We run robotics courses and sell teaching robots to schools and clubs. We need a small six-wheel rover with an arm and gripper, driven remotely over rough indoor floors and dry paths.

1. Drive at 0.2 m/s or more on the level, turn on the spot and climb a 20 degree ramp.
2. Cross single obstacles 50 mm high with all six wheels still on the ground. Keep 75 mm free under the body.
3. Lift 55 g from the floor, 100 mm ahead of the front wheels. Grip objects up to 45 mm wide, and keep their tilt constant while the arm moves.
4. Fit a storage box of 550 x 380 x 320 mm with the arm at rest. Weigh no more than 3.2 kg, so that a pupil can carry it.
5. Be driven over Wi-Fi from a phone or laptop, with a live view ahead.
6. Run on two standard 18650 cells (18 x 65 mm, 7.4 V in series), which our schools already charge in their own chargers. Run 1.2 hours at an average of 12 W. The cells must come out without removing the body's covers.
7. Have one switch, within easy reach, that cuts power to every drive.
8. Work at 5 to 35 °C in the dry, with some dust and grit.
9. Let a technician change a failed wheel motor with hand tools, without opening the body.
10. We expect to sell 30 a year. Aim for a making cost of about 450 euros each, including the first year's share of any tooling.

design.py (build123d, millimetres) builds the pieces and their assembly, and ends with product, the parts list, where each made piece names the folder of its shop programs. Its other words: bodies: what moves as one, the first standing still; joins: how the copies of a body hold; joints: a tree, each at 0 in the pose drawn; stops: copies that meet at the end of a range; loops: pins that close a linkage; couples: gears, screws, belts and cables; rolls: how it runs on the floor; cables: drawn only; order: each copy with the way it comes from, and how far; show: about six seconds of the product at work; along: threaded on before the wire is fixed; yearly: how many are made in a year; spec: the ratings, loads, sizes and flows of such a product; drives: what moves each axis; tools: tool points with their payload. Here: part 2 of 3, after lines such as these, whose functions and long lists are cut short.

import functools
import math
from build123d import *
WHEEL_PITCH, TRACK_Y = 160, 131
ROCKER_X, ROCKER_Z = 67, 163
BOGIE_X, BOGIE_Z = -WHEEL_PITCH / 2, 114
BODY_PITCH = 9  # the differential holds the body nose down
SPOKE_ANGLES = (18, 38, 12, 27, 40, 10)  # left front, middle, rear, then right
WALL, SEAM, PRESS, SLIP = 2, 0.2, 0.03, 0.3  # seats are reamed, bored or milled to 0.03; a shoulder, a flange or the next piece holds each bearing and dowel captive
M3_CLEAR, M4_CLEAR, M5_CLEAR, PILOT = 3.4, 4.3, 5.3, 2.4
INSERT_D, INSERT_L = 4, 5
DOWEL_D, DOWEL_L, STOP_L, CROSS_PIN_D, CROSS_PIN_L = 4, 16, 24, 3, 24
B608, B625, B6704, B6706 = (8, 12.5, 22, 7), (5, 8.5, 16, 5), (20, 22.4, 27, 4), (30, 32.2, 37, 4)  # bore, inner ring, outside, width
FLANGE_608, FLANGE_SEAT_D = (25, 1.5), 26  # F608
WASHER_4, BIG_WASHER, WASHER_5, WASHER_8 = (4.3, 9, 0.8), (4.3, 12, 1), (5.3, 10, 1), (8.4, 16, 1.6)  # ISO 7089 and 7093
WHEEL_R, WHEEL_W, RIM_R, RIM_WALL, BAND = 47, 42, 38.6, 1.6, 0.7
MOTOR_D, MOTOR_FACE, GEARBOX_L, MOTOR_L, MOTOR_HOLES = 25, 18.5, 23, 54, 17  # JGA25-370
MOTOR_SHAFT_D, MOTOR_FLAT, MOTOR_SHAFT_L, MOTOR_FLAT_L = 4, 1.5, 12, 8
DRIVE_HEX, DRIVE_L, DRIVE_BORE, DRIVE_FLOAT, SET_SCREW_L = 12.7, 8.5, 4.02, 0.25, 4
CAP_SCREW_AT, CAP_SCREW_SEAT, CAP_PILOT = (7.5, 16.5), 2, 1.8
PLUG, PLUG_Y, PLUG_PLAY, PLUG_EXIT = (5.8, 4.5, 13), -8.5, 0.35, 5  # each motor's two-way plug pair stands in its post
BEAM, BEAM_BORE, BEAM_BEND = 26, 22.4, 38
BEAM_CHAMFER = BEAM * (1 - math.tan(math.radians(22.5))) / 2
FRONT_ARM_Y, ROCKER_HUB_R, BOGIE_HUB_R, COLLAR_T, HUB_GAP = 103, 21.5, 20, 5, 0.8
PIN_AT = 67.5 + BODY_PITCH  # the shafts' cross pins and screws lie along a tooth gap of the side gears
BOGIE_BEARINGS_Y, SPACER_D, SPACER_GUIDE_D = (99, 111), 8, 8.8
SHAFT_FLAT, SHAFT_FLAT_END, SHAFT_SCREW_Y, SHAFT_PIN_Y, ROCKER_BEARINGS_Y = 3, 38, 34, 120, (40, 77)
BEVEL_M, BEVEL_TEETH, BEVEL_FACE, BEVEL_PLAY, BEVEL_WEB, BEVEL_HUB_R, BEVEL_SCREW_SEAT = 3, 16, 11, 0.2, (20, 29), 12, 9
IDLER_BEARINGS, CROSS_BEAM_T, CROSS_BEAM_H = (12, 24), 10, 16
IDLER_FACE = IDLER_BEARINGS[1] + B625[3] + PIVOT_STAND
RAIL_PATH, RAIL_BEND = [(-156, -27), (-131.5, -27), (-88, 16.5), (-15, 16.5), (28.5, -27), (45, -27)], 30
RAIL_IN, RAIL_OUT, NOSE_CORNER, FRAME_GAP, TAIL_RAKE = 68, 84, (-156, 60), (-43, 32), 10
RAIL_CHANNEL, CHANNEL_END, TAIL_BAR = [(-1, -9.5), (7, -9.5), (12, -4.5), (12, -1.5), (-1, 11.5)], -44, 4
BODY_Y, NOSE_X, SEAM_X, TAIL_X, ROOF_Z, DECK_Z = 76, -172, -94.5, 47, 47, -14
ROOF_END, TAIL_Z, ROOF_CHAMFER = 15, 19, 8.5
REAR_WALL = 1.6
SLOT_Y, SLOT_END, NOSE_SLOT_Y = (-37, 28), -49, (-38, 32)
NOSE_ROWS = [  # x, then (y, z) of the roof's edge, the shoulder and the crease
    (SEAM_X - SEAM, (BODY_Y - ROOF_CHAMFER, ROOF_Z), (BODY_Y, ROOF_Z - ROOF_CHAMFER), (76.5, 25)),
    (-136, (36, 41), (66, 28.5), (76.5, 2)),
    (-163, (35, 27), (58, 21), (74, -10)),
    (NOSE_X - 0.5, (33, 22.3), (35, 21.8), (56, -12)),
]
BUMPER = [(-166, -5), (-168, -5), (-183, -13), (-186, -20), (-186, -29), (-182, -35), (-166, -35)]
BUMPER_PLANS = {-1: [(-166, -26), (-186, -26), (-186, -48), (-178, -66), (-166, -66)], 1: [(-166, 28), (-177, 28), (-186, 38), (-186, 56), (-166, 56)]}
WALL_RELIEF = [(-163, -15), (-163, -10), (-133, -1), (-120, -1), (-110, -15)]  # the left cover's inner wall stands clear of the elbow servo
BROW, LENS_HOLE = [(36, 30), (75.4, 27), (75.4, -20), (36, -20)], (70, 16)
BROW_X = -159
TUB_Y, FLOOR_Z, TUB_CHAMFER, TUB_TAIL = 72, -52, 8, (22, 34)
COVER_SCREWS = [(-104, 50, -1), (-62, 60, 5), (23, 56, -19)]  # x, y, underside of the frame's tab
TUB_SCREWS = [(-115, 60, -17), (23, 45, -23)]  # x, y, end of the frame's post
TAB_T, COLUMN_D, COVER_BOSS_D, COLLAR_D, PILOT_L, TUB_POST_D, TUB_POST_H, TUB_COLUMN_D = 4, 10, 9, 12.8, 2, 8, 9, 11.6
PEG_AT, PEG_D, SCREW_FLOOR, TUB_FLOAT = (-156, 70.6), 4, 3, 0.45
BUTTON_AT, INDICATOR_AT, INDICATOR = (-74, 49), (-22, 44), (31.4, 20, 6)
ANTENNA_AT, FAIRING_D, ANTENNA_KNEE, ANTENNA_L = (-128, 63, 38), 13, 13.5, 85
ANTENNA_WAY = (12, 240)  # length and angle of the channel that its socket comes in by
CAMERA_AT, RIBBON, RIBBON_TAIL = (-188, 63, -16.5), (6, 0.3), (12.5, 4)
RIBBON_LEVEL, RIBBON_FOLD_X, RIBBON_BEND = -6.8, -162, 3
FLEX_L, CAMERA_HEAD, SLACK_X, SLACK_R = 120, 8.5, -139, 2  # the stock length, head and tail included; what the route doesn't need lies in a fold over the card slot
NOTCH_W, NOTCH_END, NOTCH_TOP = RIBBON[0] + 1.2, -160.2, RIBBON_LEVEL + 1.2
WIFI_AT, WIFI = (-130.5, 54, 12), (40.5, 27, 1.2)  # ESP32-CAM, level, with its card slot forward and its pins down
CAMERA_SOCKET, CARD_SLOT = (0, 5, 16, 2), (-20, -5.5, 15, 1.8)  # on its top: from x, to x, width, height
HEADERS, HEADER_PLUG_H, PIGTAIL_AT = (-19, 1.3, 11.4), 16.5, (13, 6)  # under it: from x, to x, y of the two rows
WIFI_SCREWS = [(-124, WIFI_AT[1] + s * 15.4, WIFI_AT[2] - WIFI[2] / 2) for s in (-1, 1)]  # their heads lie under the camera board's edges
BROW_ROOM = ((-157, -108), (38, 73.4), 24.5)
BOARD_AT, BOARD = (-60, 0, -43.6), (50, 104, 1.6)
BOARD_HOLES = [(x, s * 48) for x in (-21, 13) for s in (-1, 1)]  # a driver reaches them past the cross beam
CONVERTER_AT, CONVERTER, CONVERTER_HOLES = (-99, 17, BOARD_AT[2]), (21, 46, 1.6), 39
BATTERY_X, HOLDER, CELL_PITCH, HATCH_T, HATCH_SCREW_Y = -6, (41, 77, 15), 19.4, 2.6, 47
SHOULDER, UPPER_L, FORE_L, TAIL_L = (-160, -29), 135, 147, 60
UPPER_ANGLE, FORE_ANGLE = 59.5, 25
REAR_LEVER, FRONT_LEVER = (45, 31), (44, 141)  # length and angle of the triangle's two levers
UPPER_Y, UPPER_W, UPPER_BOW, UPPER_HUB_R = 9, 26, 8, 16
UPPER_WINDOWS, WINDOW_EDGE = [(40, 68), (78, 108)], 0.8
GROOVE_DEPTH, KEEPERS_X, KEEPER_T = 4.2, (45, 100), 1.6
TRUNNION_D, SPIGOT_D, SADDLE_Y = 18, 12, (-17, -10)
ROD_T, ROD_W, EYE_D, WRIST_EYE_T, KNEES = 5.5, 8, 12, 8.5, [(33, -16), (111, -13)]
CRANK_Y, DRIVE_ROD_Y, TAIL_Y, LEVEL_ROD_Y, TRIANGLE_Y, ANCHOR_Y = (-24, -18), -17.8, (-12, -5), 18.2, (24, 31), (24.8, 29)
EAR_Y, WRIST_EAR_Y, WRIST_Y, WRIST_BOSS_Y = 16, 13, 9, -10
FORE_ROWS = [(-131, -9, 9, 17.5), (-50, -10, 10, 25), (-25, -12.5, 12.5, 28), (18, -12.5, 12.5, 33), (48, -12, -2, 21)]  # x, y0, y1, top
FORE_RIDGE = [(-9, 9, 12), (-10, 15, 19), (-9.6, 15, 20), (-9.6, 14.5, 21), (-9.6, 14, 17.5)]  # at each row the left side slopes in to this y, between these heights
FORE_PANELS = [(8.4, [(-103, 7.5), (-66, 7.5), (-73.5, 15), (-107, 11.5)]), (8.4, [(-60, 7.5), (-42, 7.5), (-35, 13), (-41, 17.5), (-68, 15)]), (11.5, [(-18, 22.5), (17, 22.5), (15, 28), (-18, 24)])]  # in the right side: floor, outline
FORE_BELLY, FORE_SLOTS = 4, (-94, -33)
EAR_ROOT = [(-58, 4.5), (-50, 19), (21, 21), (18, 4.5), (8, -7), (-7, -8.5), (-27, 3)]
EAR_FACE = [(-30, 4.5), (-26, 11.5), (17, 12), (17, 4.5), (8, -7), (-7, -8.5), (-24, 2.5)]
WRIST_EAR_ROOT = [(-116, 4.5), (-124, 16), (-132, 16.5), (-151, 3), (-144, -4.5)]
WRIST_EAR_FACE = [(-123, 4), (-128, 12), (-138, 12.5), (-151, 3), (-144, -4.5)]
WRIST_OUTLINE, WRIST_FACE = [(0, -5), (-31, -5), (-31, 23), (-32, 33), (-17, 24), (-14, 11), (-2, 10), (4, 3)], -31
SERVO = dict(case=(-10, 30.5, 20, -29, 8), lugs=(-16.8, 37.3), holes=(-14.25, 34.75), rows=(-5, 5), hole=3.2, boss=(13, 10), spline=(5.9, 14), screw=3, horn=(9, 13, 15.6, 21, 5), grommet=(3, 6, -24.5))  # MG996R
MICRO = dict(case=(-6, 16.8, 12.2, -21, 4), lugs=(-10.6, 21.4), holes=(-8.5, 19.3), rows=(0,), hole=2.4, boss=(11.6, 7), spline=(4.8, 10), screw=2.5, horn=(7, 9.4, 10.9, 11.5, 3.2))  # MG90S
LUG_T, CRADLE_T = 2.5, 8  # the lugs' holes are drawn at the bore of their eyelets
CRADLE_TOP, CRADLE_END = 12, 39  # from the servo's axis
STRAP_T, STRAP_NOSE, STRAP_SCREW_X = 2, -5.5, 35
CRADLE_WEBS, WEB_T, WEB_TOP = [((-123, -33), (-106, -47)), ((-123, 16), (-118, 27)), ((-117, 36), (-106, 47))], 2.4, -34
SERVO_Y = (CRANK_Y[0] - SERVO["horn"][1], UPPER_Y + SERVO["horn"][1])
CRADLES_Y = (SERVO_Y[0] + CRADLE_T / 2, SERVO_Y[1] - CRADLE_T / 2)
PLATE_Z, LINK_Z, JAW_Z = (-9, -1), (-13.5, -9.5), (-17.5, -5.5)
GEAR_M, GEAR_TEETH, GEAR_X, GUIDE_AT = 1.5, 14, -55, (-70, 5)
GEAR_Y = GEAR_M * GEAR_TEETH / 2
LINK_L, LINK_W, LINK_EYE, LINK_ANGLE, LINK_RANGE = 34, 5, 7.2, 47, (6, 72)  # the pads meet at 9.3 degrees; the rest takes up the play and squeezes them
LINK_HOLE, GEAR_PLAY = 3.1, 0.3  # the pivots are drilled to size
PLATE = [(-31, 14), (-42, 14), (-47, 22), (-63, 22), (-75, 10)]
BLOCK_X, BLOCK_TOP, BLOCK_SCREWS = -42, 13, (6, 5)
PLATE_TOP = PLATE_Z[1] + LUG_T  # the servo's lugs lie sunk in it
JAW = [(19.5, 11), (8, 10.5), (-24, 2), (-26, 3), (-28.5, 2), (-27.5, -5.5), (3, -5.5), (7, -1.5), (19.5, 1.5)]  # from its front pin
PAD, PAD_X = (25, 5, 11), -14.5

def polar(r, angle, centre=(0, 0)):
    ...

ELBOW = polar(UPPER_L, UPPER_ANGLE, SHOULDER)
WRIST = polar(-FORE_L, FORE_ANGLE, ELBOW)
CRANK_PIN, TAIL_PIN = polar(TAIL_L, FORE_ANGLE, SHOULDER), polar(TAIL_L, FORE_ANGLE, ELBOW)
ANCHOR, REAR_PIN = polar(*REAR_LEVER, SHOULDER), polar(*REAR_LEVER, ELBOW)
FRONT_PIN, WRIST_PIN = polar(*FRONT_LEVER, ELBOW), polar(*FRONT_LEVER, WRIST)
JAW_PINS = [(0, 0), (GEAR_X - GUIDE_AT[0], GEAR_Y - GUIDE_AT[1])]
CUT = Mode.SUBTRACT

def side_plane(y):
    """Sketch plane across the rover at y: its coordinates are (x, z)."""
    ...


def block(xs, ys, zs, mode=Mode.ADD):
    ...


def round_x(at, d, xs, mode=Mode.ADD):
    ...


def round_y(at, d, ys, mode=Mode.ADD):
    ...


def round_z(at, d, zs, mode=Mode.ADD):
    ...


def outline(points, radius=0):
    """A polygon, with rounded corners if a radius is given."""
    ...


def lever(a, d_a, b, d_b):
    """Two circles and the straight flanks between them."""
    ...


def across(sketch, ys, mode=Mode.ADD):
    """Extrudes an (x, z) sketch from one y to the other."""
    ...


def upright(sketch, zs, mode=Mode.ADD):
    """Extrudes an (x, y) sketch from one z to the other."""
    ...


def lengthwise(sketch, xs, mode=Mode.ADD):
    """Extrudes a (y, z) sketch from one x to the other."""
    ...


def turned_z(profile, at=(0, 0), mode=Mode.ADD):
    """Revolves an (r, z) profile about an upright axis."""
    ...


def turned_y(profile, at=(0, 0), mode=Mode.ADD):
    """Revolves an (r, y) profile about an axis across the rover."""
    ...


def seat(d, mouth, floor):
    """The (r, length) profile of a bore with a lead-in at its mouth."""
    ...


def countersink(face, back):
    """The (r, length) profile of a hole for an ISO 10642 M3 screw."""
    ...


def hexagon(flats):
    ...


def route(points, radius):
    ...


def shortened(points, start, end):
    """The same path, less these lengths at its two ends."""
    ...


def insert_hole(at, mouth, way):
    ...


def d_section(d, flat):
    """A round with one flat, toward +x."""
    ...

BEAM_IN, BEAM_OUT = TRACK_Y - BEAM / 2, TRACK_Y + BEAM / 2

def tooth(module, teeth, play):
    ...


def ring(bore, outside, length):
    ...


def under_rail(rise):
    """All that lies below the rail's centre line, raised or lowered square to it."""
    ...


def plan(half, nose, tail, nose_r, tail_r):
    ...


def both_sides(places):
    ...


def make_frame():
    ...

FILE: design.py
@functools.cache
def tub(inset):
    """The bottom's outside, or with an inset its inside, before its rim is cut."""
    floor, knee = FLOOR_Z + inset, FLOOR_Z + TUB_CHAMFER + inset * 0.4
    with BuildPart() as shape:
        for z, back, tail in ((floor, TUB_CHAMFER + inset * 0.4, TUB_TAIL[0] - inset * 0.4), (knee, inset, TUB_TAIL[1] - 4 - inset), (knee + 3, inset, TUB_TAIL[1] - inset), (20, inset, TUB_TAIL[1] - inset)):
            with BuildSketch(Plane.XY.offset(z)):
                add(plan(TUB_Y - back, NOSE_X + back, tail, 16 - back, 8))
        loft(ruled=True)
    return shape.part


def tub_slot(at, d):
    # The right front post is the bottom's pilot; all other sockets and screw holes are slots that point at it, and so take up the prints' shrinkage
    x, y, _ = TUB_SCREWS[0]
    with BuildSketch() as sketch:
        with Locations(at):
            if at == (x, y):
                Circle(d / 2)
            else:
                SlotCenterToCenter(2 * TUB_FLOAT, d, rotation=math.degrees(math.atan2(y - at[1], x - at[0])))
    return sketch.sketch


def make_bottom():
    floor, (sx, sz) = FLOOR_Z + WALL, SHOULDER
    x0, x1, width, _, _ = SERVO["case"]
    with BuildPart() as bottom:
        add(tub(0))
        across(under_rail(-BEAM / 2 - SEAM), (-BODY_Y, BODY_Y), Mode.INTERSECT)
        add(tub(WALL), mode=CUT)
        round_y((0, 0), 2 * (ROCKER_HUB_R + SLIP), (-BODY_Y, BODY_Y), CUT)
        block((RAIL_PATH[-1][0] - TAIL_RAKE - TAIL_BAR - SLIP, TAIL_X), (-RAIL_IN - SLIP, RAIL_IN + SLIP), (RAIL_PATH[-1][1] - BEAM / 2 - SEAM, 0), CUT)
        block((NOSE_X - 1, sx), (SERVO_Y[0] + CRADLE_T, SERVO_Y[1] - CRADLE_T), (floor, 0), CUT)
        # Cradles for two standard servos (holes 49 x 10), the arm's saddle and the levelling rod's anchor
        for y in CRADLES_Y:
            ys, end, top = (y - CRADLE_T / 2, y + CRADLE_T / 2), sx + CRADLE_END, sz + CRADLE_TOP
            across(outline([(sx - 4, FLOOR_Z + 1), (end, FLOOR_Z + 1), (end, top), (sx + x1 + SLIP, top), (sx + x1 + SLIP, sz - width / 2 - SEAM), (sx + x0 - SLIP, sz - width / 2 - SEAM),
                            (sx + x0 - SLIP, top), (sx - 15, top), (sx - 18.5, sz + 8), (sx - 18.5, sz - 10)]), ys)
            round_z((sx + STRAP_SCREW_X, y), CAP_PILOT, (top - 5.2, top), CUT)
            for x in SERVO["holes"]:
                for z in SERVO["rows"]:
                    round_y((sx + x, sz + z), PILOT, ys, CUT)
        across(outline([(sx - 3, FLOOR_Z + 1), (sx + 13, FLOOR_Z + 1), (sx + 13, sz), (sx - 13, sz), (sx - 13, sz - 11)]), SADDLE_Y)
        round_y(SHOULDER, TRUNNION_D + 2 * SEAM, SADDLE_Y, CUT)
        across(outline([(sx + 40, FLOOR_Z + 1), (sx + 49, FLOOR_Z + 1), (sx + 49, sz + 12), (ANCHOR[0] + 5, ANCHOR[1] + 2), (ANCHOR[0] - 5, ANCHOR[1] - 2), (sx + 40, sz + 12)]), ANCHOR_Y)
        round_y(ANCHOR, EYE_D, ANCHOR_Y)
        block((sx + 40, sx + 46), (ANCHOR_Y[1], ANCHOR_Y[1] + 8), (FLOOR_Z + 1, sz + 12))
        round_y(ANCHOR, M4_CLEAR, ANCHOR_Y, CUT)
        for a, b in CRADLE_WEBS:  # they lead the arm's moment to the front screw columns
            upright(lever(a, WEB_T, b, WEB_T), (FLOOR_Z + 1, WEB_TOP))
        # Screw columns, board bosses and the battery opening
        for x, y, z in both_sides(COVER_SCREWS):
            column((x, y), COLUMN_D, (FLOOR_Z, z), tub(WALL / 2))
        for (x, y, z), (*beside, _) in zip(both_sides(TUB_SCREWS), both_sides(COVER_SCREWS[::2])):  # a socket takes the frame's post, and a web joins the next column
            column((x, y), TUB_COLUMN_D, (FLOOR_Z, z + PILOT_L), tub(WALL / 2))
            with BuildPart():
                upright(lever((x, y), WEB_T + 1, beside, WEB_T + 1), (FLOOR_Z, z))
                add(tub(WALL / 2), mode=Mode.INTERSECT)
            socket, lead_in = (tub_slot((x, y), TUB_POST_D + SLIP + more) for more in (0, 0.8))
            upright(socket, (z, z + PILOT_L), CUT)
            loft([Pos(0, 0, z + PILOT_L - 0.4) * socket, Pos(0, 0, z + PILOT_L) * lead_in], ruled=True, mode=CUT)
        for x, y, z in both_sides(COVER_SCREWS + TUB_SCREWS):
            round_z((x, y), 6.4, (FLOOR_Z, z - SCREW_FLOOR), CUT)
            upright(tub_slot((x, y), M3_CLEAR), (FLOOR_Z, z), CUT)
        for x, y, z in BOARD_SCREWS:
            round_z((x, y), 7, (FLOOR_Z + 1, z))
            round_z((x, y), PILOT, (FLOOR_Z + 1.2, z), CUT)
        upright(Pos(BATTERY_X, 0) * plan(HOLDER[1] / 2 + 2, -HOLDER[0] / 2 - 2, HOLDER[0] / 2 + 2, 2, 2), (FLOOR_Z, floor + 0.1), CUT)
        for y in (-HATCH_SCREW_Y, HATCH_SCREW_Y):
            round_z((BATTERY_X, y), 9, (FLOOR_Z + 1, FLOOR_Z + 9))
            insert_hole((BATTERY_X, y), FLOOR_Z, 1)
    return bottom.part


BOARD_SCREWS = [(BOARD_AT[0] + x, y, BOARD_AT[2]) for x, y in BOARD_HOLES]
BOARD_SCREWS += [(CONVERTER_AT[0], CONVERTER_AT[1] + b * CONVERTER_HOLES / 2, CONVERTER_AT[2]) for b in (-1, 1)]


def make_servo_strap():
    # The bar over a servo's cradle, from the servo's axis. It is screwed on, so that the arm's drives can be lowered in as one unit
    _, x1, width, _, _ = SERVO["case"]
    under, step, top = width / 2 + SEAM, x1 + SLIP - SEAM / 2, CRADLE_TOP + STRAP_T
    with BuildPart() as strap:
        across(outline([(STRAP_NOSE, under), (step, under), (step, CRADLE_TOP), (CRADLE_END, CRADLE_TOP), (CRADLE_END, top), (STRAP_NOSE + 3, top), (STRAP_NOSE, top - 3)]), (-CRADLE_T / 2, CRADLE_T / 2))
        chamfer(strap.faces().sort_by(Axis.Z)[-1].edges().filter_by(Axis.X), 1)
        round_z((STRAP_SCREW_X, 0), PILOT, (CRADLE_TOP, top), CUT)
    return strap.part


def make_hatch():
    # Carries the cell holder, so that the cells come out downward
    x, y = HOLDER[0] / 2, HOLDER[1] / 2
    with BuildPart() as hatch:
        upright(plan(HATCH_SCREW_Y + 6, -x - 5, x + 5, 8, 8), (-HATCH_T, 0))
        chamfer(hatch.faces().sort_by(Axis.Z)[0].edges(), 1)
        upright(plan(y + 2 - SLIP, -x - 2 + SLIP, x + 2 - SLIP, 2, 2), (0, 2))
        block((-x - SEAM, x + SEAM), (-y - SEAM, y + SEAM), (0, 2), CUT)
        for s in (-1, 1):
            turned_z(countersink(-HATCH_T, 0), (0, s * HATCH_SCREW_Y), CUT)
    return hatch.part


def trim_to_frame():
    """Cuts a cover's lower edge to the frame's top."""
    over = under_rail(BEAM / 2 + SEAM)
    for s in (-1, 1):
        across(over, (s * (RAIL_IN - SLIP), s * 90), CUT)
    block((-200, 60), (-90, 90), (-60, DECK_Z + SEAM), CUT)


def column(at, d, zs, within):
    """An upright boss that ends in the wall of a shell."""
    with BuildPart(mode=Mode.PRIVATE) as boss:
        round_z(at, d, zs)
        add(within, mode=Mode.INTERSECT)
    add(boss.part)


def cover_boss(x, y, z, within):
    # Hangs from the roof to the frame's tab and takes an M3 insert
    column((x, y), COVER_BOSS_D, (z + TAB_T, ROOF_Z), within)
    insert_hole((x, y), z + TAB_T, 1)


def peg_lug(within):
    # Sits on the frame's peg, so that a front cover can't turn about its screw
    foot = DECK_Z + SEAM
    column(PEG_AT, PEG_D + 4, (foot, foot + PEG_D + 2), within)
    turned_z(seat(PEG_D + SLIP, foot, foot + PEG_D + 0.4), PEG_AT, CUT)


@functools.cache
def rear_shell(inset):
    top, half = ROOF_Z - inset, BODY_Y - inset
    with BuildPart() as shape:
        across(outline([(SEAM_X - inset, -30), (TAIL_X + 5, -30), (TAIL_X + 5, TAIL_Z - 4.5 - inset * 1.34), (ROOF_END - inset * 0.38, top), (SEAM_X - inset, top)]), (-half, half))
        roof = [e for e in shape.edges() if abs(e.center().Y) > half - 0.1 and e.center().Z > TAIL_Z and e.center().X > SEAM_X + 1]
        chamfer(roof, ROOF_CHAMFER - inset * 0.6)
        upright(plan(half, SEAM_X - 20, TAIL_X - inset, 1, 10 - inset), (-30, 60), Mode.INTERSECT)
    return shape.part


def make_rear_cover():
    with BuildPart() as cover:
        add(rear_shell(0))
        add(rear_shell(REAR_WALL), mode=CUT)
        trim_to_frame()
        round_y((0, 0), 2 * (ROCKER_HUB_R + SLIP), (-90, 90), CUT)
        for x, y, z in both_sides(COVER_SCREWS[1:]):
            cover_boss(x, y, z, rear_shell(REAR_WALL / 2))
        upright(Pos(0, sum(SLOT_Y) / 2) * plan((SLOT_Y[1] - SLOT_Y[0]) / 2, SEAM_X - 10, SLOT_END, 1, 3), (ROOF_Z - 5, ROOF_Z), CUT)
        round_z(BUTTON_AT, 12.2, (ROOF_Z - REAR_WALL, ROOF_Z), CUT)  # 12 mm panel button
        with Locations((*INDICATOR_AT, ROOF_Z)):
            Box(INDICATOR[0] + SEAM, INDICATOR[1] + SEAM, 2 * WALL, mode=CUT)
    return cover.part


def nose_shell(inset, slot):
    """The right half of the nose outboard of the arm slot, or with an inset the room in it."""
    with BuildPart() as shape:
        for k, (x, *corners) in enumerate(NOSE_ROWS):
            edge, shoulder, crease = [(y - inset * a, z - inset * b) for (y, z), a, b in zip(corners, (0.4, 0.9, 1.1), (1.15, 0.7, 0.1))]
            with BuildSketch(Plane.YZ.offset(x + inset * (0.5, 0, 0.6, 1.1)[k])):
                add(outline([(20, -30), (crease[0], -30), crease, shoulder, edge, (20, edge[1])]))
        loft(ruled=True)
        upright(plan(BODY_Y - inset, NOSE_X + inset, 0, 16 - inset, 1), (-30, 60), Mode.INTERSECT)
        block((-200, 0), (0, slot + inset), (-40, 60), CUT)
    return shape.part


def bumper(side):
    """The lip that hooks over the frame's nose, drawn on the right."""
    front = NOSE_CORNER[0] - (RAIL_OUT - NOSE_CORNER[1]) - SLIP
    with BuildPart() as lip:
        across(outline(BUMPER), (0, 80))
        upright(outline([(x, abs(y)) for x, y in BUMPER_PLANS[side]]), (-40, 0), Mode.INTERSECT)
        across(outline([(-100, DECK_Z + SEAM), (front + BEAM_CHAMFER, DECK_Z + SEAM), (front, DECK_Z + SEAM - BEAM_CHAMFER), (front, -60), (-100, -60)]), (0, 80), CUT)
    return lip.part


def make_front_cover_left():
    x, y, z = COVER_SCREWS[0]
    with BuildPart() as cover:
        add(nose_shell(0, -NOSE_SLOT_Y[0]))
        trim_to_frame()
        add(bumper(-1))
        add(nose_shell(WALL, -NOSE_SLOT_Y[0]), mode=CUT)
        across(outline(WALL_RELIEF), (0, WALL - NOSE_SLOT_Y[0] + 1), CUT)
        cover_boss(x, y, z, nose_shell(WALL / 2, -NOSE_SLOT_Y[0]))
        peg_lug(nose_shell(WALL / 4, -NOSE_SLOT_Y[0]))
        mirror(about=Plane.XZ, mode=Mode.REPLACE)
    return cover.part


def make_front_cover_right():
    x, y, z = COVER_SCREWS[0]
    (ax, *antenna), (wx, wy, wz), wall = ANTENNA_AT, WIFI_AT, NOSE_SLOT_Y[1] + WALL
    with BuildPart() as cover:
        lengthwise(outline(BROW), (BROW_X, SEAM_X - 2))
        fillet(cover.edges().filter_by(Axis.Z).group_by(Axis.Y)[-1].sort_by(Axis.X)[0], 3)
        chamfer([e for e in cover.faces().sort_by(Axis.Z)[-1].edges() if e.center().X < SEAM_X - 3 and e.center().Y > BROW[0][0] + 1], 1.2)
        add(nose_shell(0, NOSE_SLOT_Y[1]))
        round_x(antenna, FAIRING_D, (ax, ax + 27))
        trim_to_frame()
        add(bumper(1))
        add(nose_shell(WALL, NOSE_SLOT_Y[1]), mode=CUT)
        block(*BROW_ROOM[:2], (DECK_Z, BROW_ROOM[2]), CUT)
        cover_boss(x, y, z, nose_shell(WALL / 2, NOSE_SLOT_Y[1]))
        peg_lug(nose_shell(WALL / 4, NOSE_SLOT_Y[1]))
        # SMA bulkhead socket: a channel holds its hexagon, and a nut driver fits round its nut
        round_x(antenna, FAIRING_D - 0.4, (ax + 1, ax + 6))
        round_x(antenna, 6.5, (ax, ax + 6), CUT)
        round_x(antenna, 11.2, (ax - 12, ax + 2.5), CUT)
        lengthwise(outline([polar(4.85, a, antenna if a < 180 else polar(*ANTENNA_WAY, antenna)) for a in range(0, 360, 60)]), (ax + 5, ax + 24), CUT)
        # Two shelves with a rebate and a screw each for the camera board
        (half_x, half_y), under, roof = (size / 2 for size in WIFI[:2]), wz - WIFI[2] / 2, BROW_ROOM[2] + 0.5
        block((wx - half_x - 2.4, wx + half_x + 1.8), (wall - 1, wy - half_y + 2), (under, roof - 4))
        block((wx - half_x - 2.4, WIFI_SCREWS[1][0] + 5), (wy + half_y - 2, BROW_ROOM[1][1] + 0.5), (under, roof))
        block((wx - half_x - SEAM, wx + half_x + SEAM), (wy - half_y - SEAM, wy + half_y + SEAM), (under, under + WIFI[2]), CUT)
        for sx, sy, sz in WIFI_SCREWS:
            round_z((sx, sy), PILOT, (sz, sz + 8.6), CUT)
        round_x(LENS_HOLE, 6, (BROW_X - 6, BROW_X + 5), CUT)
        # The ribbon's notch runs right through the wall and is open below, so that neither end of the ribbon has to pass it; the bracket closes it
        block((NOSE_X - 2, NOTCH_END), (CAMERA_AT[1] - NOTCH_W / 2, CAMERA_AT[1] + NOTCH_W / 2), (DECK_Z, NOTCH_TOP), CUT)
    return cover.part


def make_camera_bracket():
    (x, y, z), inner, top, foot = CAMERA_AT, BUMPER_PLANS[1][-1][1], RIBBON_LEVEL - 1.7, DECK_Z + SEAM
    outer, tongue, pocket = y + 7, NOTCH_W / 2 - SEAM, CAMERA_HEAD / 2 + SLIP / 2
    (x0, *_, (y0, _)), (x1, *_, (y1, _)) = NOSE_ROWS[-1], NOSE_ROWS[-2]
    wall = lambda at, depth: (x0 + (x1 - x0) * (at - y0) / (y1 - y0) + depth, at)
    with BuildPart() as bracket:
        across(outline([(NOTCH_END, top), (x + 2.5, top), (x, top - 2.5), (x, z - 6), (x + 6, z - 6), (x + 6, z - 2), (NOSE_X - 3, foot), (NOTCH_END, foot)]), (inner, outer))
        # Its back follows the cover's wall, and a tongue fills the notch under the ribbon
        upright(outline([(x, inner), wall(inner, -SLIP), wall(y - tongue, -SLIP), wall(y - tongue, WALL), wall(y + tongue, WALL), wall(y + tongue, -SLIP), wall(outer, -SLIP), (x, outer)]), (z - 6, top), Mode.INTERSECT)
        block((x, x + 2), (y - pocket, y + pocket), (z - pocket, top), CUT)  # OV2640 head, 8.5 square
    return bracket.part


def make_control_board():
    # Fuses, power switch, six H-bridges, the logic supply and all sockets
    with BuildPart() as board:
        with BuildSketch():
            RectangleRounded(*BOARD[:2], 2)
            with Locations(*BOARD_HOLES):
                Circle(1.6, mode=CUT)
        extrude(amount=BOARD[2])
    return board.part


# ================================================================ Arm (y as on the rover)
def horn_outline(servo, play=0):
    hub, _, _, reach, tip = servo["horn"]
    return lever((0, 0), hub + play, (reach, 0), tip + play)


def horn_pocket(face, way):
    # Takes a standard servo's single-arm horn; its screw is reached through the link
    depth = SERVO["horn"][2] - SERVO["horn"][1]
    across(horn_outline(SERVO, SEAM), (face, face + way * depth), CUT)
    round_y((0, 0), M3_CLEAR, (face, face + way * 30), CUT)
    round_y((0, 0), 6.4, (face + way * 2 * depth, face + way * 30), CUT)


def bow(x):
    """How far the upper arm's middle stands off its chord."""
    return UPPER_BOW * (1 - (2 * x / UPPER_L - 1) ** 2)


def make_upper_arm():
    ys = (-UPPER_Y, UPPER_Y)
    with BuildPart() as arm:
        with BuildSketch(side_plane(0)):
            with BuildLine(mode=Mode.PRIVATE) as spine:
                ThreePointArc((0, 0), (UPPER_L / 2, UPPER_BOW), (UPPER_L, 0))
            SlotArc(spine.edge(), UPPER_W)
        extrude(amount=UPPER_Y, both=True)
        chamfer([e for f in arm.faces().filter_by(Axis.Y) for e in f.edges()], 1.2)
        turned_y([(0, -UPPER_Y), (UPPER_HUB_R - 1.2, -UPPER_Y), (UPPER_HUB_R, 1.2 - UPPER_Y), (UPPER_HUB_R, UPPER_Y - 1.2), (UPPER_HUB_R - 1.2, UPPER_Y), (0, UPPER_Y)])
        for a, b in UPPER_WINDOWS:
            window, mouth = (outline([(a - e, bow(a) - 6 - e), (b + e, bow(b) - 6 - e), (b + e, bow(b) + 6.5 + e), (a - e, bow(a) + 6.5 + e)], 2 + e) for e in (0, WINDOW_EDGE))
            across(window, ys, CUT)
            for s in (-1, 1):
                loft([side_plane(s * (UPPER_Y - WINDOW_EDGE)) * window, side_plane(s * UPPER_Y) * mouth], ruled=True, mode=CUT)
            upright(lever((a + 3, 0), 6, (b - 3, 0), 6), (bow(a), 30), CUT)
        turned_y([(0, 0), (TRUNNION_D / 2, 0), (TRUNNION_D / 2, SADDLE_Y[0]), (TRUNNION_D / 2 - 0.5, SADDLE_Y[0] - 0.5), (0, SADDLE_Y[0] - 0.5)])
        turned_y(seat(SPIGOT_D + SLIP, SADDLE_Y[0] - 0.5, -UPPER_Y), mode=CUT)
        horn_pocket(UPPER_Y, -1)
        round_y((UPPER_L, 0), M4_CLEAR, ys, CUT)
        # A groove in its back carries the gripper's lead, which slips edgewise behind two keepers
        with BuildPart(mode=CUT):
            across(outline([(22, -25), (UPPER_L - 8, -25), *[(x, bow(x) - UPPER_W / 2 + GROOVE_DEPTH) for x in (UPPER_L - 8, 105, 82, 60, 40, 22)]]), (0.4, 5.6))
            for x in KEEPERS_X:
                block((x - 3, x + 3), (2.2, 5.6), (-25, bow(x) - UPPER_W / 2 + KEEPER_T), CUT)
    return arm.part


def make_crank():
    # On the elbow servo's horn; its spigot turns in the upper arm's trunnion
    with BuildPart() as crank:
        across(lever((0, 0), 24, (TAIL_L, 0), EYE_D), CRANK_Y)
        turned_y([(0, CRANK_Y[1]), (SPIGOT_D / 2, CRANK_Y[1]), (SPIGOT_D / 2, -UPPER_Y - 1.1), (SPIGOT_D / 2 - 0.6, -UPPER_Y - 0.5), (0, -UPPER_Y - 0.5)])
        horn_pocket(CRANK_Y[0], 1)
        round_y((TAIL_L, 0), M4_CLEAR, CRANK_Y, CUT)
    return crank.part


def rod(points):
    """A fluted rod through (x, z) points with an eye at each end, from y = 0."""
    for a, b in zip(points, points[1:]):
        across(lever(a, ROD_W, b, ROD_W), (0, ROD_T))
    for eye, next_one in ((points[0], points[1]), (points[-1], points[-2])):
        across(lever(eye, EYE_D, shortened([eye, next_one], 10, 0)[0], ROD_W - 1), (0, ROD_T))
    chamfer(faces().sort_by(Axis.Y)[-1].edges(), 0.8)
    for eye in (points[0], points[-1]):
        round_y(eye, M4_CLEAR, (0, ROD_T), CUT)
    flute = shortened(points, 12, 12)
    for a, b in zip(flute, flute[1:]):
        across(lever(a, 3, b, 3), (ROD_T - 1, ROD_T), CUT)


def make_drive_rod():
    with BuildPart() as link:
        rod([(0, 0), (UPPER_L, 0)])
    return link.part


def make_wrist_rod():
    with BuildPart() as link:
        rod([(0, 0), (-FORE_L, 0)])
        turned_y([(M4_CLEAR / 2, ROD_T - 1), (EYE_D / 2 - 0.2, ROD_T - 1), (EYE_D / 2 - 1, WRIST_EYE_T), (M4_CLEAR / 2, WRIST_EYE_T)], (-FORE_L, 0))
    return link.part


def make_level_rod():
    reach = ANCHOR_Y[0] - LEVEL_ROD_Y - SLIP
    with BuildPart() as link:
        rod([(0, 0), *KNEES, (UPPER_L, 0)])
        round_y((0, 0), EYE_D - 2, (ROD_T, reach))
        round_y((0, 0), M4_CLEAR, (0, reach), CUT)
    return link.part


def make_triangle():
    rear, front, (y0, y1) = polar(*REAR_LEVER), polar(*FRONT_LEVER), TRIANGLE_Y
    with BuildPart() as link:
        with BuildSketch(side_plane(y1)):
            add(outline([(0, 0), rear, front]))
            offset(amount=4.5)
            Circle(8.5)
            with Locations(rear, front):
                Circle(EYE_D / 2 + 0.5)
        extrude(amount=y1 - y0)
        chamfer(link.faces().sort_by(Axis.Y)[-1].outer_wire().edges(), 0.8)
        turned_y([(0, EAR_Y + 2 * SEAM), (5, EAR_Y + 2 * SEAM), (8, y0), (0, y0)])
        with BuildSketch(side_plane(y1)):  # a panel with sloping edges, which runs round the hub
            add(outline([(0, 2), (22, 15), (19, 23), (-18, 25.5), (-20, 18)]))
            Circle(8.5, mode=CUT)
        extrude(amount=1.4, taper=40, mode=CUT)
        for window in ([(25, 17.5), (31, 21.5), (23, 22.5)], [(-23, 20.5), (-21.5, 25.5), (-28, 26)]):
            across(outline(window, 0.8), TRIANGLE_Y, CUT)
        for eye in ((0, 0), rear, front):
            round_y(eye, M4_CLEAR, (EAR_Y, y1), CUT)
    return link.part


def make_forearm():
    """The elbow is its origin; the wrist lies toward -x and the tail toward +x."""
    gap = UPPER_Y + 0.4
    with BuildPart() as arm:
        for (x, y0, y1, top), (upper, low, high) in zip(FORE_ROWS, FORE_RIDGE):
            with BuildSketch(Plane.YZ.offset(x)):
                add(outline([(y0, FORE_BELLY), (y1, FORE_BELLY), (y1, top - 3), (y1 - 3, top), (upper + 3, top), (upper, top - 3), (upper, high), (y0, low)]))
        loft(ruled=True)
        across(outline([(38, 4.5), (54, -2), (TAIL_L + 3, 5), (54, 12), (47, 18), (38, 18)]), (TAIL_Y[0] + 0.1, TAIL_Y[1]))
        round_y((TAIL_L, 0), EYE_D + 1, TAIL_Y)
        for s in (-1, 1):
            loft([side_plane(s * 9.2) * outline(EAR_ROOT), side_plane(s * EAR_Y) * outline(EAR_FACE)], ruled=True)
            round_y((0, 0), 22.4, (s * gap, s * EAR_Y))
            loft([side_plane(s * 8.6) * outline(WRIST_EAR_ROOT), side_plane(s * WRIST_EAR_Y) * outline(WRIST_EAR_FACE)], ruled=True)
            round_y((-FORE_L, 0), EYE_D, (s * gap, s * WRIST_EAR_Y))
        # Open underneath: a channel for the lead, widened for the upper arm and the wrist
        across(outline([(-135, 0), (30, 0), (30, 22), (18, 28), (-25, 24.5), (-50, 21.5), (-135, 14)]), (-6.4, 6.4), CUT)
        across(outline([(-42, -20), (26, -20), (26, 6), (14, 15), (-22, 15), (-42, 4)]), (-gap, gap), CUT)
        block((21, 32), (0, EAR_Y), (-5, 20), CUT)
        block((-160, FORE_ROWS[0][0]), (-gap, gap), (-10, 25), CUT)
        for x in (-112, -66):
            block((x - 1, x + 1), (-7, 7), (FORE_BELLY, FORE_BELLY + 4))
        for x in FORE_SLOTS:
            upright(lever((x - 9, 0), 5, (x + 9, 0), 5), (10, 35), CUT)
        for floor, panel in FORE_PANELS:
            across(outline(panel), (floor, EAR_Y), CUT)
        for eye in ((0, 0), (-FORE_L, 0), (TAIL_L, 0)):
            round_y(eye, M4_CLEAR, (-EAR_Y, EAR_Y), CUT)
    return arm.part


def make_wrist():
    top, (screw_y, screw_z) = polar(*FRONT_LEVER), BLOCK_SCREWS
    with BuildPart() as wrist:
        across(outline(WRIST_OUTLINE), (-WRIST_Y, WRIST_Y))
        round_y((0, 0), 10, (-WRIST_Y, WRIST_Y))
        round_y(top, EYE_D, (WRIST_BOSS_Y, LEVEL_ROD_Y - SLIP))
        lengthwise(outline([(-11, -5), (11, -5), (11, 3), (8, 7), (-8, 7), (-11, 3)]), (WRIST_FACE, -15))
        block((-40, -10), (-4.8, 4.8), (11.6, 20.6), CUT)
        for pocket in ([(-5, -6.5), (-13, -6.5), (-13, 4)], [(-4, -4.5), (-4, 6.5), (-12, 6.5)]):
            upright(outline(pocket, 0.6), (5, 12), CUT)
        across(outline([(-19, 10), (-28, 10), (-28, 20), (-22, 17)], 1), (-WRIST_Y, 1.6 - WRIST_Y), CUT)
        block((WRIST_FACE, WRIST_FACE + 2.4), (-6 - SEAM, 6 + SEAM), (-3.2, 1.2), CUT)  # takes the gripper's key
        for s in (-1, 1):
            round_x((s * screw_y, screw_z), PILOT + 0.1, (WRIST_FACE, WRIST_FACE + 9), CUT)
        for eye in ((0, 0), top):
            round_y(eye, M4_CLEAR, (-20, 20), CUT)
    return wrist.part

# ================================================================ Gripper
def make_gripper_base():
    (x0, x1, width, _, _), (screw_y, screw_z) = MICRO["case"], BLOCK_SCREWS
    with BuildPart() as base:
        with BuildSketch(Plane.XY.offset(PLATE_Z[0])) as plate:
            add(outline([*PLATE, *[(x, -y) for x, y in PLATE[::-1]]]))
            fillet([v for v in plate.vertices() if v.X < -60], 10)
        extrude(amount=PLATE_TOP - PLATE_Z[0])
        chamfer([e for e in base.faces().sort_by(Axis.Z)[-1].edges() if e.center().X < -48], 1)
        lengthwise(outline([(-14, PLATE_Z[0]), (14, PLATE_Z[0]), (14, BLOCK_TOP - 4), (10, BLOCK_TOP), (-10, BLOCK_TOP), (-14, BLOCK_TOP - 4)]), (BLOCK_X, WRIST_FACE))
        for s in (-1, 1):
            across(outline([(BLOCK_X, PLATE_TOP), (BLOCK_X - 6, PLATE_TOP), (BLOCK_X, BLOCK_TOP - 4)]), (s * 11, s * 14))
            round_x((s * screw_y, screw_z), M3_CLEAR, (BLOCK_X, WRIST_FACE), CUT)
            round_x((s * screw_y, screw_z), 6.4, (BLOCK_X, WRIST_FACE - 5), CUT)
            round_z((GUIDE_AT[0], s * GUIDE_AT[1]), PILOT + 0.1, (PLATE_Z[0], PLATE_TOP), CUT)
        block((WRIST_FACE, WRIST_FACE + 2), (-6, 6), (-3, 1))
        # MG90S micro servo, head down
        sides = (GEAR_X - width / 2 - SEAM, GEAR_X + width / 2 + SEAM)
        block(sides, (x0 - GEAR_Y - SEAM, x1 - GEAR_Y + SEAM), PLATE_Z, CUT)
        block(sides, (-PLATE[2][1], MICRO["lugs"][1] - GEAR_Y + SLIP), (PLATE_Z[1], PLATE_TOP), CUT)
        for hole in MICRO["holes"]:
            round_z((GEAR_X, hole - GEAR_Y), 1.6, (PLATE_Z[1] - 5.2, PLATE_Z[1]), CUT)
        round_z((GEAR_X, GEAR_Y), 6.6, (LINK_Z[1] - 2.5, PLATE_Z[0]))
        round_z((GEAR_X, GEAR_Y), PILOT + 0.1, (LINK_Z[0], PLATE_Z[0] + 4), CUT)
    return base.part


def gear_crank(first_tooth):
    """A spur gear with a lever toward +x, from z = 0."""
    zs = (0, LINK_Z[1] - LINK_Z[0])
    form = Rot(0, 0, -90) * Pos(0, GEAR_Y) * tooth(GEAR_M, GEAR_TEETH, GEAR_PLAY)
    with BuildSketch() as sketch:
        Circle(GEAR_Y - 1.25 * GEAR_M)
        with PolarLocations(0, GEAR_TEETH, start_angle=first_tooth):
            add(form)
        add(lever((0, 0), LINK_W + 1.6, (LINK_L, 0), LINK_W))
        with Locations((LINK_L, 0)):
            Circle(LINK_EYE / 2)
    upright(sketch.sketch, zs)
    for x in (0, LINK_L):
        round_z((x, 0), LINK_HOLE, zs, CUT)


def make_drive_gear():
    top = LINK_Z[1] - LINK_Z[0]
    with BuildPart() as gear:
        gear_crank(-90 - LINK_ANGLE)
        upright(horn_outline(MICRO, SEAM), (top - 2.4, top), CUT)
    return gear.part


def make_follower_gear():
    top = LINK_Z[1] - LINK_Z[0]
    with BuildPart() as gear:
        gear_crank(90 + LINK_ANGLE + 180 / GEAR_TEETH)
        turned_z(seat(6.6 + SLIP, top, top - 2.6), mode=CUT)
    return gear.part


def make_guide_link():
    zs = (0, LINK_Z[1] - LINK_Z[0])
    with BuildPart() as link:
        block((0, LINK_L), (-LINK_W / 2, LINK_W / 2), zs)
        for x in (0, LINK_L):
            round_z((x, 0), LINK_EYE, zs)
            round_z((x, 0), LINK_HOLE, zs, CUT)
    return link.part


def make_jaw():
    """The same above and below, so that it serves on both sides."""
    half, slot = (JAW_Z[1] - JAW_Z[0]) / 2, (LINK_Z[1] - LINK_Z[0]) / 2 + SLIP
    with BuildPart() as jaw:
        upright(outline(JAW, 1), (-half, half))
        chamfer([e for f in jaw.faces().filter_by(Axis.Z) for e in f.edges()], 0.5)
        upright(outline([(-4.2, -8), (25, -8), (25, 9.4), (11, 9.4), (-4.2, 4.2)]), (-slot, slot), CUT)
        for pin in JAW_PINS:
            round_z(pin, PILOT + 0.1, (-half, half), CUT)
    return jaw.part


def make_pad():
    with BuildPart() as pad:
        with BuildSketch():
            RectangleRounded(PAD[0], PAD[2], 0.8)
        extrude(amount=PAD[1])
    return pad.part


# ================================================================ Bought parts
def socket_screw(d, length):
    head, key = {3: (5.5, 2.5), 5: (8.5, 4)}[d]
    with BuildPart() as screw:
        turned_z([(0, -length), (d * 0.38, -length), (d / 2, d * 0.12 - length), (d / 2, 0), (head / 2, 0), (head / 2, d * 0.9), (head / 2 - d * 0.1, d), (0, d)])
        upright(hexagon(key), (d * 0.45, d), CUT)
    return screw.part


def make_set_screw():
    with BuildPart() as screw:
        turned_z([(0, -SET_SCREW_L), (1, -SET_SCREW_L), (1.5, 0.5 - SET_SCREW_L), (1.5, 0), (0, 0)])
        upright(hexagon(1.5), (-2, 0), CUT)
    return screw.part


def sunk_screw(length):
    with BuildPart() as screw:
        turned_z([(0, -length), (1.5, -length), (1.5, -1.86), (3.36, 0), (0, 0)])
        upright(hexagon(2), (-1.3, 0), CUT)
    return screw.part


def pan_screw(d, length, head, height, point=0):
    with BuildPart() as screw:
        turned_z([(0, -length), (0.3 if point else d * 0.38, -length), (d / 2, (point or d * 0.12) - length), (d / 2, 0), (head / 2, 0), (head / 2, height * 0.5), (head * 0.32, height), (0, height)])
        for size in ((head / 2, 0.6), (0.6, head / 2)):
            with Locations((0, 0, height)):
                Box(*size, height, mode=CUT)
    return screw.part


def hex_body(flats, height):
    corner = flats / math.sqrt(3)
    upright(hexagon(flats), (0, height))
    turned_z([(0, 0), (flats / 2 - 0.01, 0), (corner + 0.01, flats * 0.06), (corner + 0.01, height - flats * 0.06), (flats / 2 - 0.01, height), (0, height)], mode=Mode.INTERSECT)


def hex_bolt(length):
    with BuildPart() as bolt:
        hex_body(7, 2.8)
        turned_z([(0, -length), (1.55, -length), (2, 0.45 - length), (2, 0), (0, 0)])
    return bolt.part


def nut(d, flats, height, collar=0):
    with BuildPart() as piece:
        hex_body(flats, height)
        if collar:
            turned_z([(0, height), (flats * 0.47, height), (flats * 0.4, collar), (0, collar)])
        round_z((0, 0), d, (0, height + collar), CUT)
    return piece.part


def dowel(d, length):
    with BuildPart() as pin:
        round_z((0, 0), d, (0, length))
        chamfer(pin.edges().filter_by(GeomType.CIRCLE), d / 10)
    return pin.part


def make_spring_pin():
    # Drawn as fitted and without its slot; free, it is 0.4 larger
    with BuildPart() as pin:
        add(dowel(CROSS_PIN_D, CROSS_PIN_L))
        round_z((0, 0), 0.6 * CROSS_PIN_D, (0, CROSS_PIN_L), CUT)
    return pin.part


def make_insert():
    with BuildPart() as insert:
        round_z((0, 0), INSERT_D, (-INSERT_L, 0))
        round_z((0, 0), 3, (-INSERT_L, 0), CUT)
    return insert.part


def make_gearmotor():
    # From its face, shaft toward +z
    with BuildPart() as motor:
        turned_z([(0, -MOTOR_L), (11.5, -MOTOR_L), (12.2, 0.7 - MOTOR_L), (12.2, -GEARBOX_L), (MOTOR_D / 2, -GEARBOX_L), (MOTOR_D / 2, 0), (3.5, 0), (3.5, 2.5), (2.03, 2.5), (2.03, -6), (0, -6)])
        for x in (-MOTOR_HOLES / 2, MOTOR_HOLES / 2):
            round_z((x, 0), 3, (-5, 0), CUT)
            block((x / 4 - 0.9, x / 4 + 0.9), (-2, -1.6), (-MOTOR_L - 1.5, -MOTOR_L))
    return motor.part


def make_gearmotor_shaft():
    with BuildPart() as shaft:
        round_z((0, 0), MOTOR_SHAFT_D, (-5.9, MOTOR_SHAFT_L - MOTOR_FLAT_L))
        upright(d_section(MOTOR_SHAFT_D, MOTOR_FLAT), (0, MOTOR_SHAFT_L))
    return shaft.part


def servo_case(servo):
    x0, x1, width, bottom, top = servo["case"]
    with BuildPart() as case:
        upright(plan(width / 2, x0, x1, 1, 1), (bottom, top))
        block(servo["lugs"], (0.5 - width / 2, width / 2 - 0.5), (-LUG_T, 0))
        round_z((0, 0), servo["boss"][0], (top, servo["boss"][1]))
        round_z((0, 0), servo["spline"][0] + 0.06, (0, servo["boss"][1]), CUT)
        for x in servo["holes"]:
            for y in servo["rows"]:
                round_z((x, y), servo["hole"], (-LUG_T, 0), CUT)
        if "grommet" in servo:  # its lead leaves at the spline's end, near the bottom
            proud, wide, z = servo["grommet"]
            block((x0 - proud, x0), (-wide / 2, wide / 2), (z - wide / 2, z + wide / 2))
        for x in (x0 + 1.8, x1 - 1.8):  # the heads of its four case screws
            for y in (1.8 - width / 2, width / 2 - 1.8):
                round_z((x, y), 2.2, (bottom, bottom + 0.5), CUT)
    return case.part


def servo_output(servo):
    d, top = servo["spline"]
    with BuildPart() as spline:
        round_z((0, 0), d, (0.1, top))
        round_z((0, 0), servo["screw"], (top - 5.5, top), CUT)
    return spline.part


def servo_horn(servo):
    hub, under, top, _, _ = servo["horn"]
    with BuildPart() as horn:
        upright(horn_outline(servo), (under, top))
        round_z((0, 0), hub, (servo["boss"][1] + 0.4, under))
        round_z((0, 0), servo["spline"][0], (0, servo["spline"][1]), CUT)
        round_z((0, 0), servo["screw"] + SLIP, (0, top), CUT)
    return horn.part


def make_button():
    with BuildPart() as button:
        turned_z([(0, -16), (6, -16), (6, 0), (7, 0), (7, 0.5), (5.4, 1.6), (4.6, 1.6), (4.6, 1.1), (4, 1.1), (4, 1.6), (0, 1.6)])
        with GridLocations(5, 5, 2, 2), Locations((0, 0, -18)):
            Box(1.8, 0.5, 4)
    return button.part


def make_indicator():
    with BuildPart() as module:
        Box(*INDICATOR, align=(Align.CENTER, Align.CENTER, Align.MAX))
        block((-21.8, 21.8), (-10, 10), (-INDICATOR[2] - 1.2, -INDICATOR[2]))
        with GridLocations(5.4, 0, 4, 1):  # its four lit bars
            Box(3.4, 8, 0.4, mode=CUT)
    return module.part


def make_antenna_socket():
    """SMA bulkhead; z runs out of the cover from its flange."""
    with BuildPart() as socket:
        upright(hexagon(8), (-2, 0))
        round_z((0, 0), 6.35, (0, 10))
        round_z((0, 0), 3, (-7, -2))
    return socket.part


def make_antenna():
    """Its knuckle lies along -x from the origin, and its rod stands up."""
    with BuildPart() as antenna:
        round_x((0, 0), 8.6, (-ANTENNA_KNEE, 0))
        turned_z([(0, -4.6), (3.6, -4.6), (4.5, -3.6), (4.5, 8), (3.8, ANTENNA_L - 3.8), (0, ANTENNA_L - 3.8)], (-ANTENNA_KNEE, 0))
        with Locations((-ANTENNA_KNEE, 0, ANTENNA_L - 3.8)):
            Sphere(3.75)
        round_x((0, 0), 6.35, (-6, 0), CUT)
    return antenna.part


def make_camera():
    """OV2640 head; z runs out through the lens."""
    with BuildPart() as camera:
        Box(CAMERA_HEAD, CAMERA_HEAD, 4, align=(Align.CENTER, Align.CENTER, Align.MIN))
        turned_z([(0, 4), (3.5, 4), (3.5, 6), (2.8, 6), (2.8, 8.5), (5, 10), (5, 14), (4, 14), (3, 13.2), (0, 13.6)])
    return camera.part


def make_ribbon():
    """The camera's straight flex: over the bracket into the cover, up through two skew bends that set it inboard, and through its slack fold into its socket."""
    (x, y, z), (wx, wy, wz), (width, thickness), r = CAMERA_AT, WIFI_AT, RIBBON, RIBBON_BEND
    top = wz + WIFI[2] / 2
    high, tail, socket = top + CARD_SLOT[3] + 0.5, top + CAMERA_SOCKET[3] / 2, wx + CAMERA_SOCKET[0]
    wall = high - RIBBON_LEVEL - 2 * r
    skew = math.asin((y - wy) / (wall + (math.pi - 2) * r))
    crease, ahead, up = Vector(-math.sin(skew), math.cos(skew), 0), Vector(math.cos(skew), math.sin(skew), 0), Vector(0, 0, 1)

    def bend(start, come, go):
        """Sections through a quarter turn; the strip slides along the crease as it goes round."""
        return [Plane(start + (come * math.sin(a) + go * (1 - math.cos(a)) - crease * a * math.tan(skew)) * r, crease, come * math.cos(a) + go * math.sin(a))
                for a in (k * math.pi / 8 for k in range(5))]

    first = bend(Vector(RIBBON_FOLD_X, y, RIBBON_LEVEL), ahead, up)
    second = bend(first[-1].origin + (up - crease * math.tan(skew)) * wall, up, ahead)
    before, after, crest = (RIBBON_FOLD_X - 3, y, RIBBON_LEVEL), (second[-1].origin.X + 2, wy, high), high + 4 * SLACK_R
    outside = route([(x + 1.6, y, z + CAMERA_HEAD / 2), (x + 1.6, y, RIBBON_LEVEL + 1.2), (NOSE_X - 3, y, RIBBON_LEVEL), before], r)
    ramp = route([after, (after[0] + 2, wy, high), (SLACK_X - 4, wy, crest), (SLACK_X, wy, crest)], SLACK_R)
    entry = route([(SLACK_X, wy, high), (wx + CARD_SLOT[1] + 0.5, wy, high), (socket - 1.5, wy, tail), (socket, wy, tail)], r)
    climb = math.dist(before, first[0].origin) + (wall + math.pi * r) / math.cos(skew) + math.dist(second[-1].origin, after)
    turn = SLACK_X + (FLEX_L - CAMERA_HEAD - outside.length - climb - ramp.length - 2 * math.pi * SLACK_R - entry.length - RIBBON_TAIL[1]) / 2
    with BuildLine() as fold:
        middle = crest - 2 * SLACK_R
        Line((SLACK_X, wy, crest), (turn, wy, crest))
        ThreePointArc((turn, wy, crest), (turn + SLACK_R, wy, crest - SLACK_R), (turn, wy, middle))
        Line((turn, wy, middle), (SLACK_X, wy, middle))
        ThreePointArc((SLACK_X, wy, middle), (SLACK_X - SLACK_R, wy, middle - SLACK_R), (SLACK_X, wy, high))
    with BuildSketch() as square:
        Rectangle(width, thickness)
    with BuildSketch() as slanted:
        Rectangle(width / math.cos(skew), thickness)
    with BuildPart() as ribbon:
        for path in (outside, ramp, fold.wire(), entry):
            sweep(Plane(path @ 0, (0, 1, 0), path % 0) * square.sketch, path)
        first, second = ([plane * slanted.sketch for plane in planes] for planes in (first, second))
        before, after = (Plane(at, (0, 1, 0), (1, 0, 0)) * square.sketch for at in (before, after))
        for sections in ([before, first[0]], first, [first[-1], second[0]], second, [second[-1], after]):
            loft(sections)
        block((socket, socket + RIBBON_TAIL[1]), (wy - RIBBON_TAIL[0] / 2, wy + RIBBON_TAIL[0] / 2), (tail - thickness / 2, tail + thickness / 2))
    return ribbon.part


def make_wifi_board():
    # AI-Thinker ESP32-CAM: card slot and camera socket on top; the module, its U.FL socket and both pin rows below, drawn with the lead's plugs on
    top, (first, last, row) = WIFI[2] / 2, HEADERS
    with BuildPart() as board:
        Box(*WIFI)
        for x0, x1, width, height in (CARD_SLOT, CAMERA_SOCKET):
            block((x0, x1), (-width / 2, width / 2), (top, top + height))
        tail, grip = top + CAMERA_SOCKET[3] / 2, RIBBON[1] / 2 - 0.02  # the contacts spring on the ribbon
        block((CAMERA_SOCKET[0], CAMERA_SOCKET[0] + RIBBON_TAIL[1]), (-RIBBON_TAIL[0] / 2, RIBBON_TAIL[0] / 2), (tail - grip, tail + grip), CUT)
        block((-5.5, 20), (-9, 9), (-top - 0.8, -top))
        block((-4.5, 10.5), (-8, 8), (-top - 3, -top))
        round_z(PIGTAIL_AT, 2.6, (-top - 3.2, -top))
        for y in (-row, row):
            block((first, last), (y - 1.27, y + 1.27), (-top - HEADER_PLUG_H, -top))
    return board.part


def make_motor_plug():
    # A mated two-way wire-to-wire pair, 2 mm pitch, drawn as one block
    with BuildPart() as plug:
        Box(*PLUG, align=(Align.CENTER, Align.CENTER, Align.MIN))
        chamfer(plug.faces().sort_by(Axis.Z)[-1].edges(), 0.6)
    return plug.part


def make_converter():
    # The servos' step-down module, with its coil and capacitors
    top = CONVERTER[2]
    with BuildPart() as module:
        Box(*CONVERTER, align=(Align.CENTER, Align.CENTER, Align.MIN))
        block((-6, 6), (-6, 6), (top, top + 7))
        for s in (-1, 1):
            round_z((-4, s * 11), 8, (top, top + 9))
            round_z((0, s * CONVERTER_HOLES / 2), 3.2, (0, top), CUT)
    return module.part


def make_cell_holder():
    # Two 18650 cells in series
    with BuildPart() as holder:
        Box(*HOLDER, align=(Align.CENTER, Align.CENTER, Align.MIN))
        for x in (-CELL_PITCH / 2, CELL_PITCH / 2):
            round_y((x, 11), 19, (-32.5, 32.5), CUT)
            block((x - 8.8, x + 8.8), (-32.5, 32.5), (11, HOLDER[2]), CUT)
    return holder.part


def make_cell():
    with BuildPart() as cell:
        turned_z([(0, 0), (8.8, 0), (9.2, 0.5), (9.2, 63.3), (8.8, 63.8), (3.3, 63.8), (3.3, 65), (0, 65)])
    return cell.part


# ================================================================ Places
SIDES = {"left": -1, "right": 1}
WHEELS = [(side, s, wheel, x) for side, s in SIDES.items() for wheel, x in (("front", -WHEEL_PITCH), ("middle", 0), ("rear", WHEEL_PITCH))]
FLIP = Rot(180, 0, 0)
PIVOT, BOGIE = Pos(ROCKER_X, 0, ROCKER_Z), Pos(BOGIE_X, 0, BOGIE_Z)
BODY = PIVOT * Rot(0, -BODY_PITCH, 0)


def axial(at, y, way):
    """At (x, z) and y, with z pointing across the rover that way."""
    return Pos(at[0], y, at[1]) * Rot(-90 * way, 0, 0)


def link(at, angle=0, y=0):
    return BODY * Pos(at[0], y, at[1]) * Rot(0, -angle, 0)


FORKS = [Pos(x, s * TRACK_Y, WHEEL_R) * Rot(0, 0, 90 - 90 * s) for _, s, _, x in WHEELS]
AXLES = [fork * axial((0, 0), 0, 1) for fork in FORKS]
HUBS = [axle * Rot(0, 0, s * angle) for axle, (_, s, _, _), angle in zip(AXLES, WHEELS, SPOKE_ANGLES)]
SHAFTS = [PIVOT * Rot(0, -PIN_AT, 0) * axial((0, 0), 0, s) for s in SIDES.values()]
BOGIE_PINS = [BOGIE * axial((0, 0), 0, s) for s in SIDES.values()]
IDLER = BODY * Rot(0, -90, 0) * Rot(0, 0, 90 + 180 / BEVEL_TEETH)
UPPER, CRANK, FOREARM, HAND = link(SHOULDER, UPPER_ANGLE), link(SHOULDER, FORE_ANGLE), link(ELBOW, FORE_ANGLE), link(WRIST)
SERVOS = [BODY * axial(SHOULDER, SERVO_Y[1], -1), BODY * axial(SHOULDER, SERVO_Y[0], 1)]  # shoulder, elbow
STRAPS = [link(SHOULDER, y=y) for y in CRADLES_Y]
HORNS = [UPPER * axial((0, 0), SERVO_Y[1], -1), CRANK * axial((0, 0), SERVO_Y[0], 1)]
MICRO_SERVO = HAND * Pos(GEAR_X, -GEAR_Y, PLATE_Z[1]) * Rot(0, 0, 90) * FLIP
MICRO_HORN = MICRO_SERVO * Rot(0, 0, -90 - LINK_ANGLE)
GEARS = [HAND * Pos(GEAR_X, s * GEAR_Y, LINK_Z[0]) * Rot(0, 0, 180 - s * LINK_ANGLE) for s in SIDES.values()]
GUIDES = [HAND * Pos(GUIDE_AT[0], s * GUIDE_AT[1], LINK_Z[0]) * Rot(0, 0, 180 - s * LINK_ANGLE) for s in SIDES.values()]
JAW_AT = polar(LINK_L, 180 - LINK_ANGLE, GUIDE_AT)
JAWS = [HAND * Pos(JAW_AT[0], s * JAW_AT[1], sum(JAW_Z) / 2) * Rot(90 - 90 * s, 0, 0) for s in SIDES.values()]
HATCH = BODY * Pos(BATTERY_X, 0, FLOOR_Z)
ANTENNA_SOCKET = BODY * Pos(ANTENNA_AT) * Pos(5, 0, 0) * Rot(0, -90, 0) * Rot(0, 0, 30)
# The arm's pivots: (x, z), y under the head, the way the head faces, y under the nut, the bolt's length
ARM_PINS = {
    "crank": (CRANK_PIN, DRIVE_ROD_Y + ROD_T + SEAM, 1, CRANK_Y[0], 20),
    "anchor": (ANCHOR, ANCHOR_Y[1], 1, LEVEL_ROD_Y - SEAM, 20),
    "tail": (TAIL_PIN, DRIVE_ROD_Y - SEAM - WASHER_4[2], -1, TAIL_Y[1] + WASHER_4[2], 20),
    "rear": (REAR_PIN, TRIANGLE_Y[1], 1, LEVEL_ROD_Y - SEAM, 20),
    "front": (FRONT_PIN, TRIANGLE_Y[1], 1, LEVEL_ROD_Y - SEAM, 20),
    "wrist": (WRIST, -WRIST_EAR_Y, -1, WRIST_EAR_Y, 35),
    "wrist top": (WRIST_PIN, LEVEL_ROD_Y + WRIST_EYE_T + SEAM, 1, WRIST_BOSS_Y, 45),
    "elbow": (ELBOW, TRIANGLE_Y[1] + SEAM + BIG_WASHER[2], 1, -EAR_Y - BIG_WASHER[2], 55),
}


def arm_bolts(length):
    bolt = hex_bolt(length)
    return [BODY * axial(at, head, way) * bolt for at, head, way, _, own in ARM_PINS.values() if own == length]


def copies(part, places):
    return [place * part for place in places]


def stack(frames, heights, turn=Pos()):
    return [frame * Pos(0, 0, z) * turn for frame in frames for z in heights]


def bearing_rings(size, flange=None):
    bore, inner, outside, width = size
    with BuildPart() as outer:
        round_z((0, 0), outside, (0, width))
        if flange:
            round_z((0, 0), flange[0], (0, flange[1]))
        round_z((0, 0), inner + 0.4, (0, width), CUT)
    return ring(bore, inner, width), outer.part


PLACES_608 = [place for shaft in SHAFTS for place in (shaft * Pos(0, 0, ROCKER_BEARINGS_Y[0]), shaft * Pos(0, 0, ROCKER_BEARINGS_Y[1] + B608[3]) * FLIP)]
PLACES_625 = stack(BOGIE_PINS, BOGIE_BEARINGS_Y) + stack([IDLER], IDLER_BEARINGS)
PIVOTS = stack(BOGIE_PINS, [BEAM_IN]) + stack([IDLER], [IDLER_FACE])
DRIVE_HUBS = stack(HUBS, [MOTOR_FACE + MOTOR_SHAFT_L - DRIVE_L], Rot(0, 0, -90))

if __name__ == "__main__":
    (inner_608, outer_608), (inner_625, outer_625) = bearing_rings(B608, FLANGE_608), bearing_rings(B625)
    (inner_6704, outer_6704), (inner_6706, outer_6706) = bearing_rings(B6704), bearing_rings(B6706)
    assembly = Compound(children=[
        BODY * make_frame(),  # Frame-1
        BODY * make_bottom(),  # Bottom-1
        *copies(make_servo_strap(), STRAPS),  # Servo strap
        HATCH * make_hatch(),  # Battery hatch-1
        BODY * make_rear_cover(),  # Rear cover-1
        BODY * make_front_cover_left(),  # Front cover left-1
        BODY * make_front_cover_right(),  # Front cover right-1
        BODY * make_camera_bracket(),  # Camera bracket-1
